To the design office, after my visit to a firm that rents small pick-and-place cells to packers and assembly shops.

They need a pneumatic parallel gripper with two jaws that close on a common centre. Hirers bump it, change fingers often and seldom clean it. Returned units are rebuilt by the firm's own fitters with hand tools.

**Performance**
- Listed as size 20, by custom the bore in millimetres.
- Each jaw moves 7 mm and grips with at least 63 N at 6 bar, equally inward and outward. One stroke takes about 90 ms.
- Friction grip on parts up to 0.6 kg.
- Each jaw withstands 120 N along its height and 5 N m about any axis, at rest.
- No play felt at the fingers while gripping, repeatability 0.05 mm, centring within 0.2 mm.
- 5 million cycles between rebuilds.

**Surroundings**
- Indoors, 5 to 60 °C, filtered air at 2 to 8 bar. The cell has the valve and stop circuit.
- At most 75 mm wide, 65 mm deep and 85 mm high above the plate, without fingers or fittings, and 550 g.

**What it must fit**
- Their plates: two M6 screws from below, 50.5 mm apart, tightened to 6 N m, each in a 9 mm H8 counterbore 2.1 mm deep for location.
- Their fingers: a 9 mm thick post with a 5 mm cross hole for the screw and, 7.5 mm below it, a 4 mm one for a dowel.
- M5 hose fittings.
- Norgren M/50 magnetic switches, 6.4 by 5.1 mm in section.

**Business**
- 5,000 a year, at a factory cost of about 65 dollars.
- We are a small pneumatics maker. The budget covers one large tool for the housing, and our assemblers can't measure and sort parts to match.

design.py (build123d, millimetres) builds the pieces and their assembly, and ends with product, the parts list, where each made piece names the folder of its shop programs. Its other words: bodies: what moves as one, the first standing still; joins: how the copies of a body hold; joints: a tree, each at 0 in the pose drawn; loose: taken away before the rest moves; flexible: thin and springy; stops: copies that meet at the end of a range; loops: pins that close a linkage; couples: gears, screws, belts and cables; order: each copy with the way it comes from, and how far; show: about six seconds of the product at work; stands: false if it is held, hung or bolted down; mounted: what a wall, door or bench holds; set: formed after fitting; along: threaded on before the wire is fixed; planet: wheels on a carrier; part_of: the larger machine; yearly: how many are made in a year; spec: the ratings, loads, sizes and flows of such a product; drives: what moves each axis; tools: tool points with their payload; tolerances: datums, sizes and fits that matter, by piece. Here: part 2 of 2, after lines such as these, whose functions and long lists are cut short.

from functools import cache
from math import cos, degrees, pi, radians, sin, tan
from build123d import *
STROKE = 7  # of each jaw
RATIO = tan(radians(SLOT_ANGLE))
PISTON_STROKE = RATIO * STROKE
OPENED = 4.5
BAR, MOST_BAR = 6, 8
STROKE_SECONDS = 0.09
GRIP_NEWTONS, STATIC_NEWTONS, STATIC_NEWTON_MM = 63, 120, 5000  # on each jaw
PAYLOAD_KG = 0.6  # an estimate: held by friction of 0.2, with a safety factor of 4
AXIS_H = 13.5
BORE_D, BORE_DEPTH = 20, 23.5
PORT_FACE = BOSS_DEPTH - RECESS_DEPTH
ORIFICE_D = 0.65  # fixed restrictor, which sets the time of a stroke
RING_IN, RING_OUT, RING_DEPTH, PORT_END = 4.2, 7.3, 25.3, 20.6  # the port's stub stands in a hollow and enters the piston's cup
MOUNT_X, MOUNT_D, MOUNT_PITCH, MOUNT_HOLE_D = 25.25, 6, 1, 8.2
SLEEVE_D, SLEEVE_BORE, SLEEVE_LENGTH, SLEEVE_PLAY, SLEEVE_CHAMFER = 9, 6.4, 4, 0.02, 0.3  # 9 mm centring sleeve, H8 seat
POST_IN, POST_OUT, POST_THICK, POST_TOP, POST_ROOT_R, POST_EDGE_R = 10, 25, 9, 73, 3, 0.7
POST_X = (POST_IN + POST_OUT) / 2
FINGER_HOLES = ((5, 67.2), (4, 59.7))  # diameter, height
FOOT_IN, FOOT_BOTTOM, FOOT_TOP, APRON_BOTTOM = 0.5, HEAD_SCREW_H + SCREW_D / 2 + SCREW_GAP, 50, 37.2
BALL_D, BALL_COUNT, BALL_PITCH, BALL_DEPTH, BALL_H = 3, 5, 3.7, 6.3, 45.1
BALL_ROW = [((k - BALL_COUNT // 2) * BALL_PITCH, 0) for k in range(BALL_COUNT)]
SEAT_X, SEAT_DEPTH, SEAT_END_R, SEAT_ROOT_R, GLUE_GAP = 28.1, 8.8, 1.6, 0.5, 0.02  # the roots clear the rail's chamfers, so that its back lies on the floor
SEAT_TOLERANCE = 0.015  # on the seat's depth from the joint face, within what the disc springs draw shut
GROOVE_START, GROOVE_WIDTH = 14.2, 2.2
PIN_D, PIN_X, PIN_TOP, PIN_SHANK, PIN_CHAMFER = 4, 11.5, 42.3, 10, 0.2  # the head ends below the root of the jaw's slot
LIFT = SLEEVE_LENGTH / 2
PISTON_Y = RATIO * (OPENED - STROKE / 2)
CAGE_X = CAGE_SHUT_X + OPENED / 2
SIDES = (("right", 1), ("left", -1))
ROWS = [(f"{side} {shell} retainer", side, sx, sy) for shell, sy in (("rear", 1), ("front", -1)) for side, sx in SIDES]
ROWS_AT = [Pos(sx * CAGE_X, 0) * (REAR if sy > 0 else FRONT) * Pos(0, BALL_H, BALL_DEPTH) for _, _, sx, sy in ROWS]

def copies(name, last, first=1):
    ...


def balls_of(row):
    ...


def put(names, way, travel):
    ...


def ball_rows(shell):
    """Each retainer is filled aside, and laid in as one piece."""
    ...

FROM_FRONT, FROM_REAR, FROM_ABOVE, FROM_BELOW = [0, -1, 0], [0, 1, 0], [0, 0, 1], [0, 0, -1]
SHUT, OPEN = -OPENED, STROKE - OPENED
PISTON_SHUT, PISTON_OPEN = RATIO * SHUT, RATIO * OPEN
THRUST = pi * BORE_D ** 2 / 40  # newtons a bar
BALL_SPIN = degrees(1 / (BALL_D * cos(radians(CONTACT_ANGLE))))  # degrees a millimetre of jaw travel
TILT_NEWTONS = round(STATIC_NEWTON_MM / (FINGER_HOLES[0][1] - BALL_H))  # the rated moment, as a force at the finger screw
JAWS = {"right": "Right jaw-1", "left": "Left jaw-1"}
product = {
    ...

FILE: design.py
    "joints": [
        {"name": "piston", "type": "slide", "on": "housing", "moves": "piston", "at": [0, PISTON_Y, LIFT + AXIS_H], "axis": [0, 1, 0], "range": [PISTON_SHUT, PISTON_OPEN]},
        *[{"name": f"{side} jaw", "type": "slide", "on": "housing", "moves": f"{side} jaw", "at": [sx * CAGE_X, 0, LIFT + BALL_H],
           "axis": [sx, 0, 0], "range": [SHUT, OPEN]} for side, sx in SIDES],
        *[{"name": row, "type": "slide", "on": "housing", "moves": row, "at": list(ROWS_AT[k].position),
           "axis": [sx, 0, 0], "range": [SHUT / 2, OPEN / 2]} for k, (row, _, sx, _) in enumerate(ROWS)],
        *[{"name": name.lower(), "type": "hinge", "on": row, "moves": name.lower(), "at": list((ROWS_AT[k] * Pos(*place)).position),
           "axis": [0, 0, 1]} for k, (row, *_) in enumerate(ROWS) for name, place in zip(balls_of(k), BALL_ROW)],
        *[{"name": f"{side} sleeve", "type": "slide", "on": "housing", "moves": f"{side} sleeve", "at": [sx * MOUNT_X, 0, LIFT],
           "axis": FROM_BELOW, "range": [0, SLEEVE_LENGTH], "loose": True} for side, sx in SIDES],
    ],
    "stops": [{"joint": "piston", "at": PISTON_OPEN, "between": ["Piston-1", "Half shell-1"]},
              {"joint": "piston", "at": PISTON_SHUT, "between": ["Piston-1", "Half shell-2"]}],
    "loops": [{"between": [f"{side} jaw", "piston"], "type": "slot", "at": [sx * PIN_X, PISTON_Y, LIFT + (FOOT_BOTTOM + PIN_TOP) / 2],
               "axis": [0, 0, 1], "along": [sx, -RATIO, 0]} for side, sx in SIDES],
    # Each ball rolls between the grooves of jaw and track rail, so its retainer travels half the jaw's way.
    "couples": [
        *[{"follows": row, "drive": f"{side} jaw", "ratio": 0.5, "friction": True, "planet": True,
           "between": [balls_of(k)[0], f"Track rail-{k // 2 + 1}"]} for k, (row, side, *_) in enumerate(ROWS)],
        *[{"follows": name.lower(), "drive": f"{side} jaw", "ratio": sx * sy * BALL_SPIN, "friction": True, "planet": True,
           "between": [name, JAWS[side]]} for k, (_, side, sx, sy) in enumerate(ROWS) for name in balls_of(k)],
    ],
    # The cylinder is a bore in each shell, rated at area times pressure. Bores, slots and ball grooves carry PTFE-free grease;
    # at 6 bar, with 10 N of seal drag and a friction of 0.1 on the guide rings and 0.12 in the slots, each jaw grips with 69 N.
    "drives": [{"joint": "piston", "by": ["Half shell-1", "Piston-1"], "rated": round(BAR * THRUST), "peak": round(MOST_BAR * THRUST),
                "speed": round(PISTON_STROKE / STROKE_SECONDS), "brake": False}],
    "tools": [{"on": JAWS[side], "at": [sx * (POST_IN + OPENED), 0, LIFT + FINGER_HOLES[0][1]], "payload_kg": PAYLOAD_KG / 2} for side, sx in SIDES],
    # The rear shell lies joint up in a nest that also carries the jaws' posts. The rails are bonded with retaining compound.
    # Seals and guide rings are stretched over the piston's ends, and each jaw slides onto its pin along its slot.
    "order": [
        put(["Half shell-1"], FROM_REAR, 30),
        put(copies("Dowel", 2), FROM_FRONT, 15),
        put(["Track rail-1"], FROM_FRONT, 20),
        put(copies("Mounting nut", 2), FROM_FRONT, 20),
        {"group": "drive", "steps": [
            {"put": ["Piston-1"]},
            put(copies("Drive pin", 2), FROM_ABOVE, 15),
            put(["Magnet-1"], [1, 0, 0], 15),
            put(["Magnet-2"], [-1, 0, 0], 15),
            *[put([f"{name}-{k + 1}"], way, 15) for k, way in enumerate((FROM_REAR, FROM_FRONT)) for name in ("Lip seal", "Guide ring")],
        ]},
        put(["@drive"], FROM_FRONT, 40),
        *ball_rows("rear"),
        *[put([JAWS[side]], [sx, -RATIO, 0], 25) for side, sx in SIDES],
        *ball_rows("front"),
        {"group": "front shell", "steps": [{"put": ["Half shell-2"]}, put(["Track rail-2"], FROM_REAR, 20)]},
        put(["@front shell"], FROM_FRONT, 40),
        put(copies("Housing nut", 7), FROM_REAR, 20),
        put(copies("Cylinder screw", 4), FROM_FRONT, 60),
        *[step for washer, screw in zip(copies("Spring washer", 3), copies("Head screw", 3))
          for step in ({"group": screw, "steps": [{"put": [screw]}, put([washer], FROM_REAR, 40)]}, put([f"@{screw}"], FROM_FRONT, 50))],
        put(copies("Centring sleeve", 2), FROM_BELOW, 10),
    ],
    "show": [{"move": {"piston": RATIO * end}, "seconds": seconds}
             for end, seconds in ((OPEN, 0.8), (SHUT, 1.4), (OPEN, 1.4), (SHUT, 0.6), (OPEN, 0.6), (SHUT, 0.6), (0, 0.6))],
    "stands": False,
    "mounted": copies("Half shell", 2),  # the host's two M6 screws hold the shells by the trapped mounting nuts
    "part_of": "handling robot",
    "tolerances": {"Half shell": {"features": [{"at": [0, BALL_H, SEAT_DEPTH], "place": SEAT_TOLERANCE},
                                               {"at": [0, AXIS_H, GROOVE_START], "d": BORE_D, "size": "H8", "ra": 0.8}]}},
    "spec": {
        "grams": 473,
        "mates": [["Half shell-1", "M5"], ["Half shell-2", "M5"], ["Mounting nut-1", "M6"], ["Mounting nut-2", "M6"]],
        "work": [{"drive": "piston", "by": "fluid", "out": f"{side} jaw", "travel": STROKE, "newtons": GRIP_NEWTONS, "rated": round(BAR * THRUST)} for side, _ in SIDES],
        "loads": [
            *[{"on": JAWS[side], "newtons": newtons, "way": way, "at": [sx * (POST_X + OPENED), 0, LIFT + FINGER_HOLES[0][1]]}
              for side, sx in SIDES for newtons, way in ((STATIC_NEWTONS, [0, 0, 1]), (TILT_NEWTONS, [sx, 0, 0]), (TILT_NEWTONS, [0, sx, 0]))],
            *[{"in": name, "bar": MOST_BAR} for name in copies("Half shell", 2)],
        ],
        "flows": [{"of": "air", "bar": MOST_BAR, "in": [0, sy * (PORT_FACE - 1), LIFT + AXIS_H], "out": [0, sy * (PORT_END - 1), LIFT + AXIS_H],
                   "bore": ORIFICE_D} for sy in (-1, 1)],
    },
}
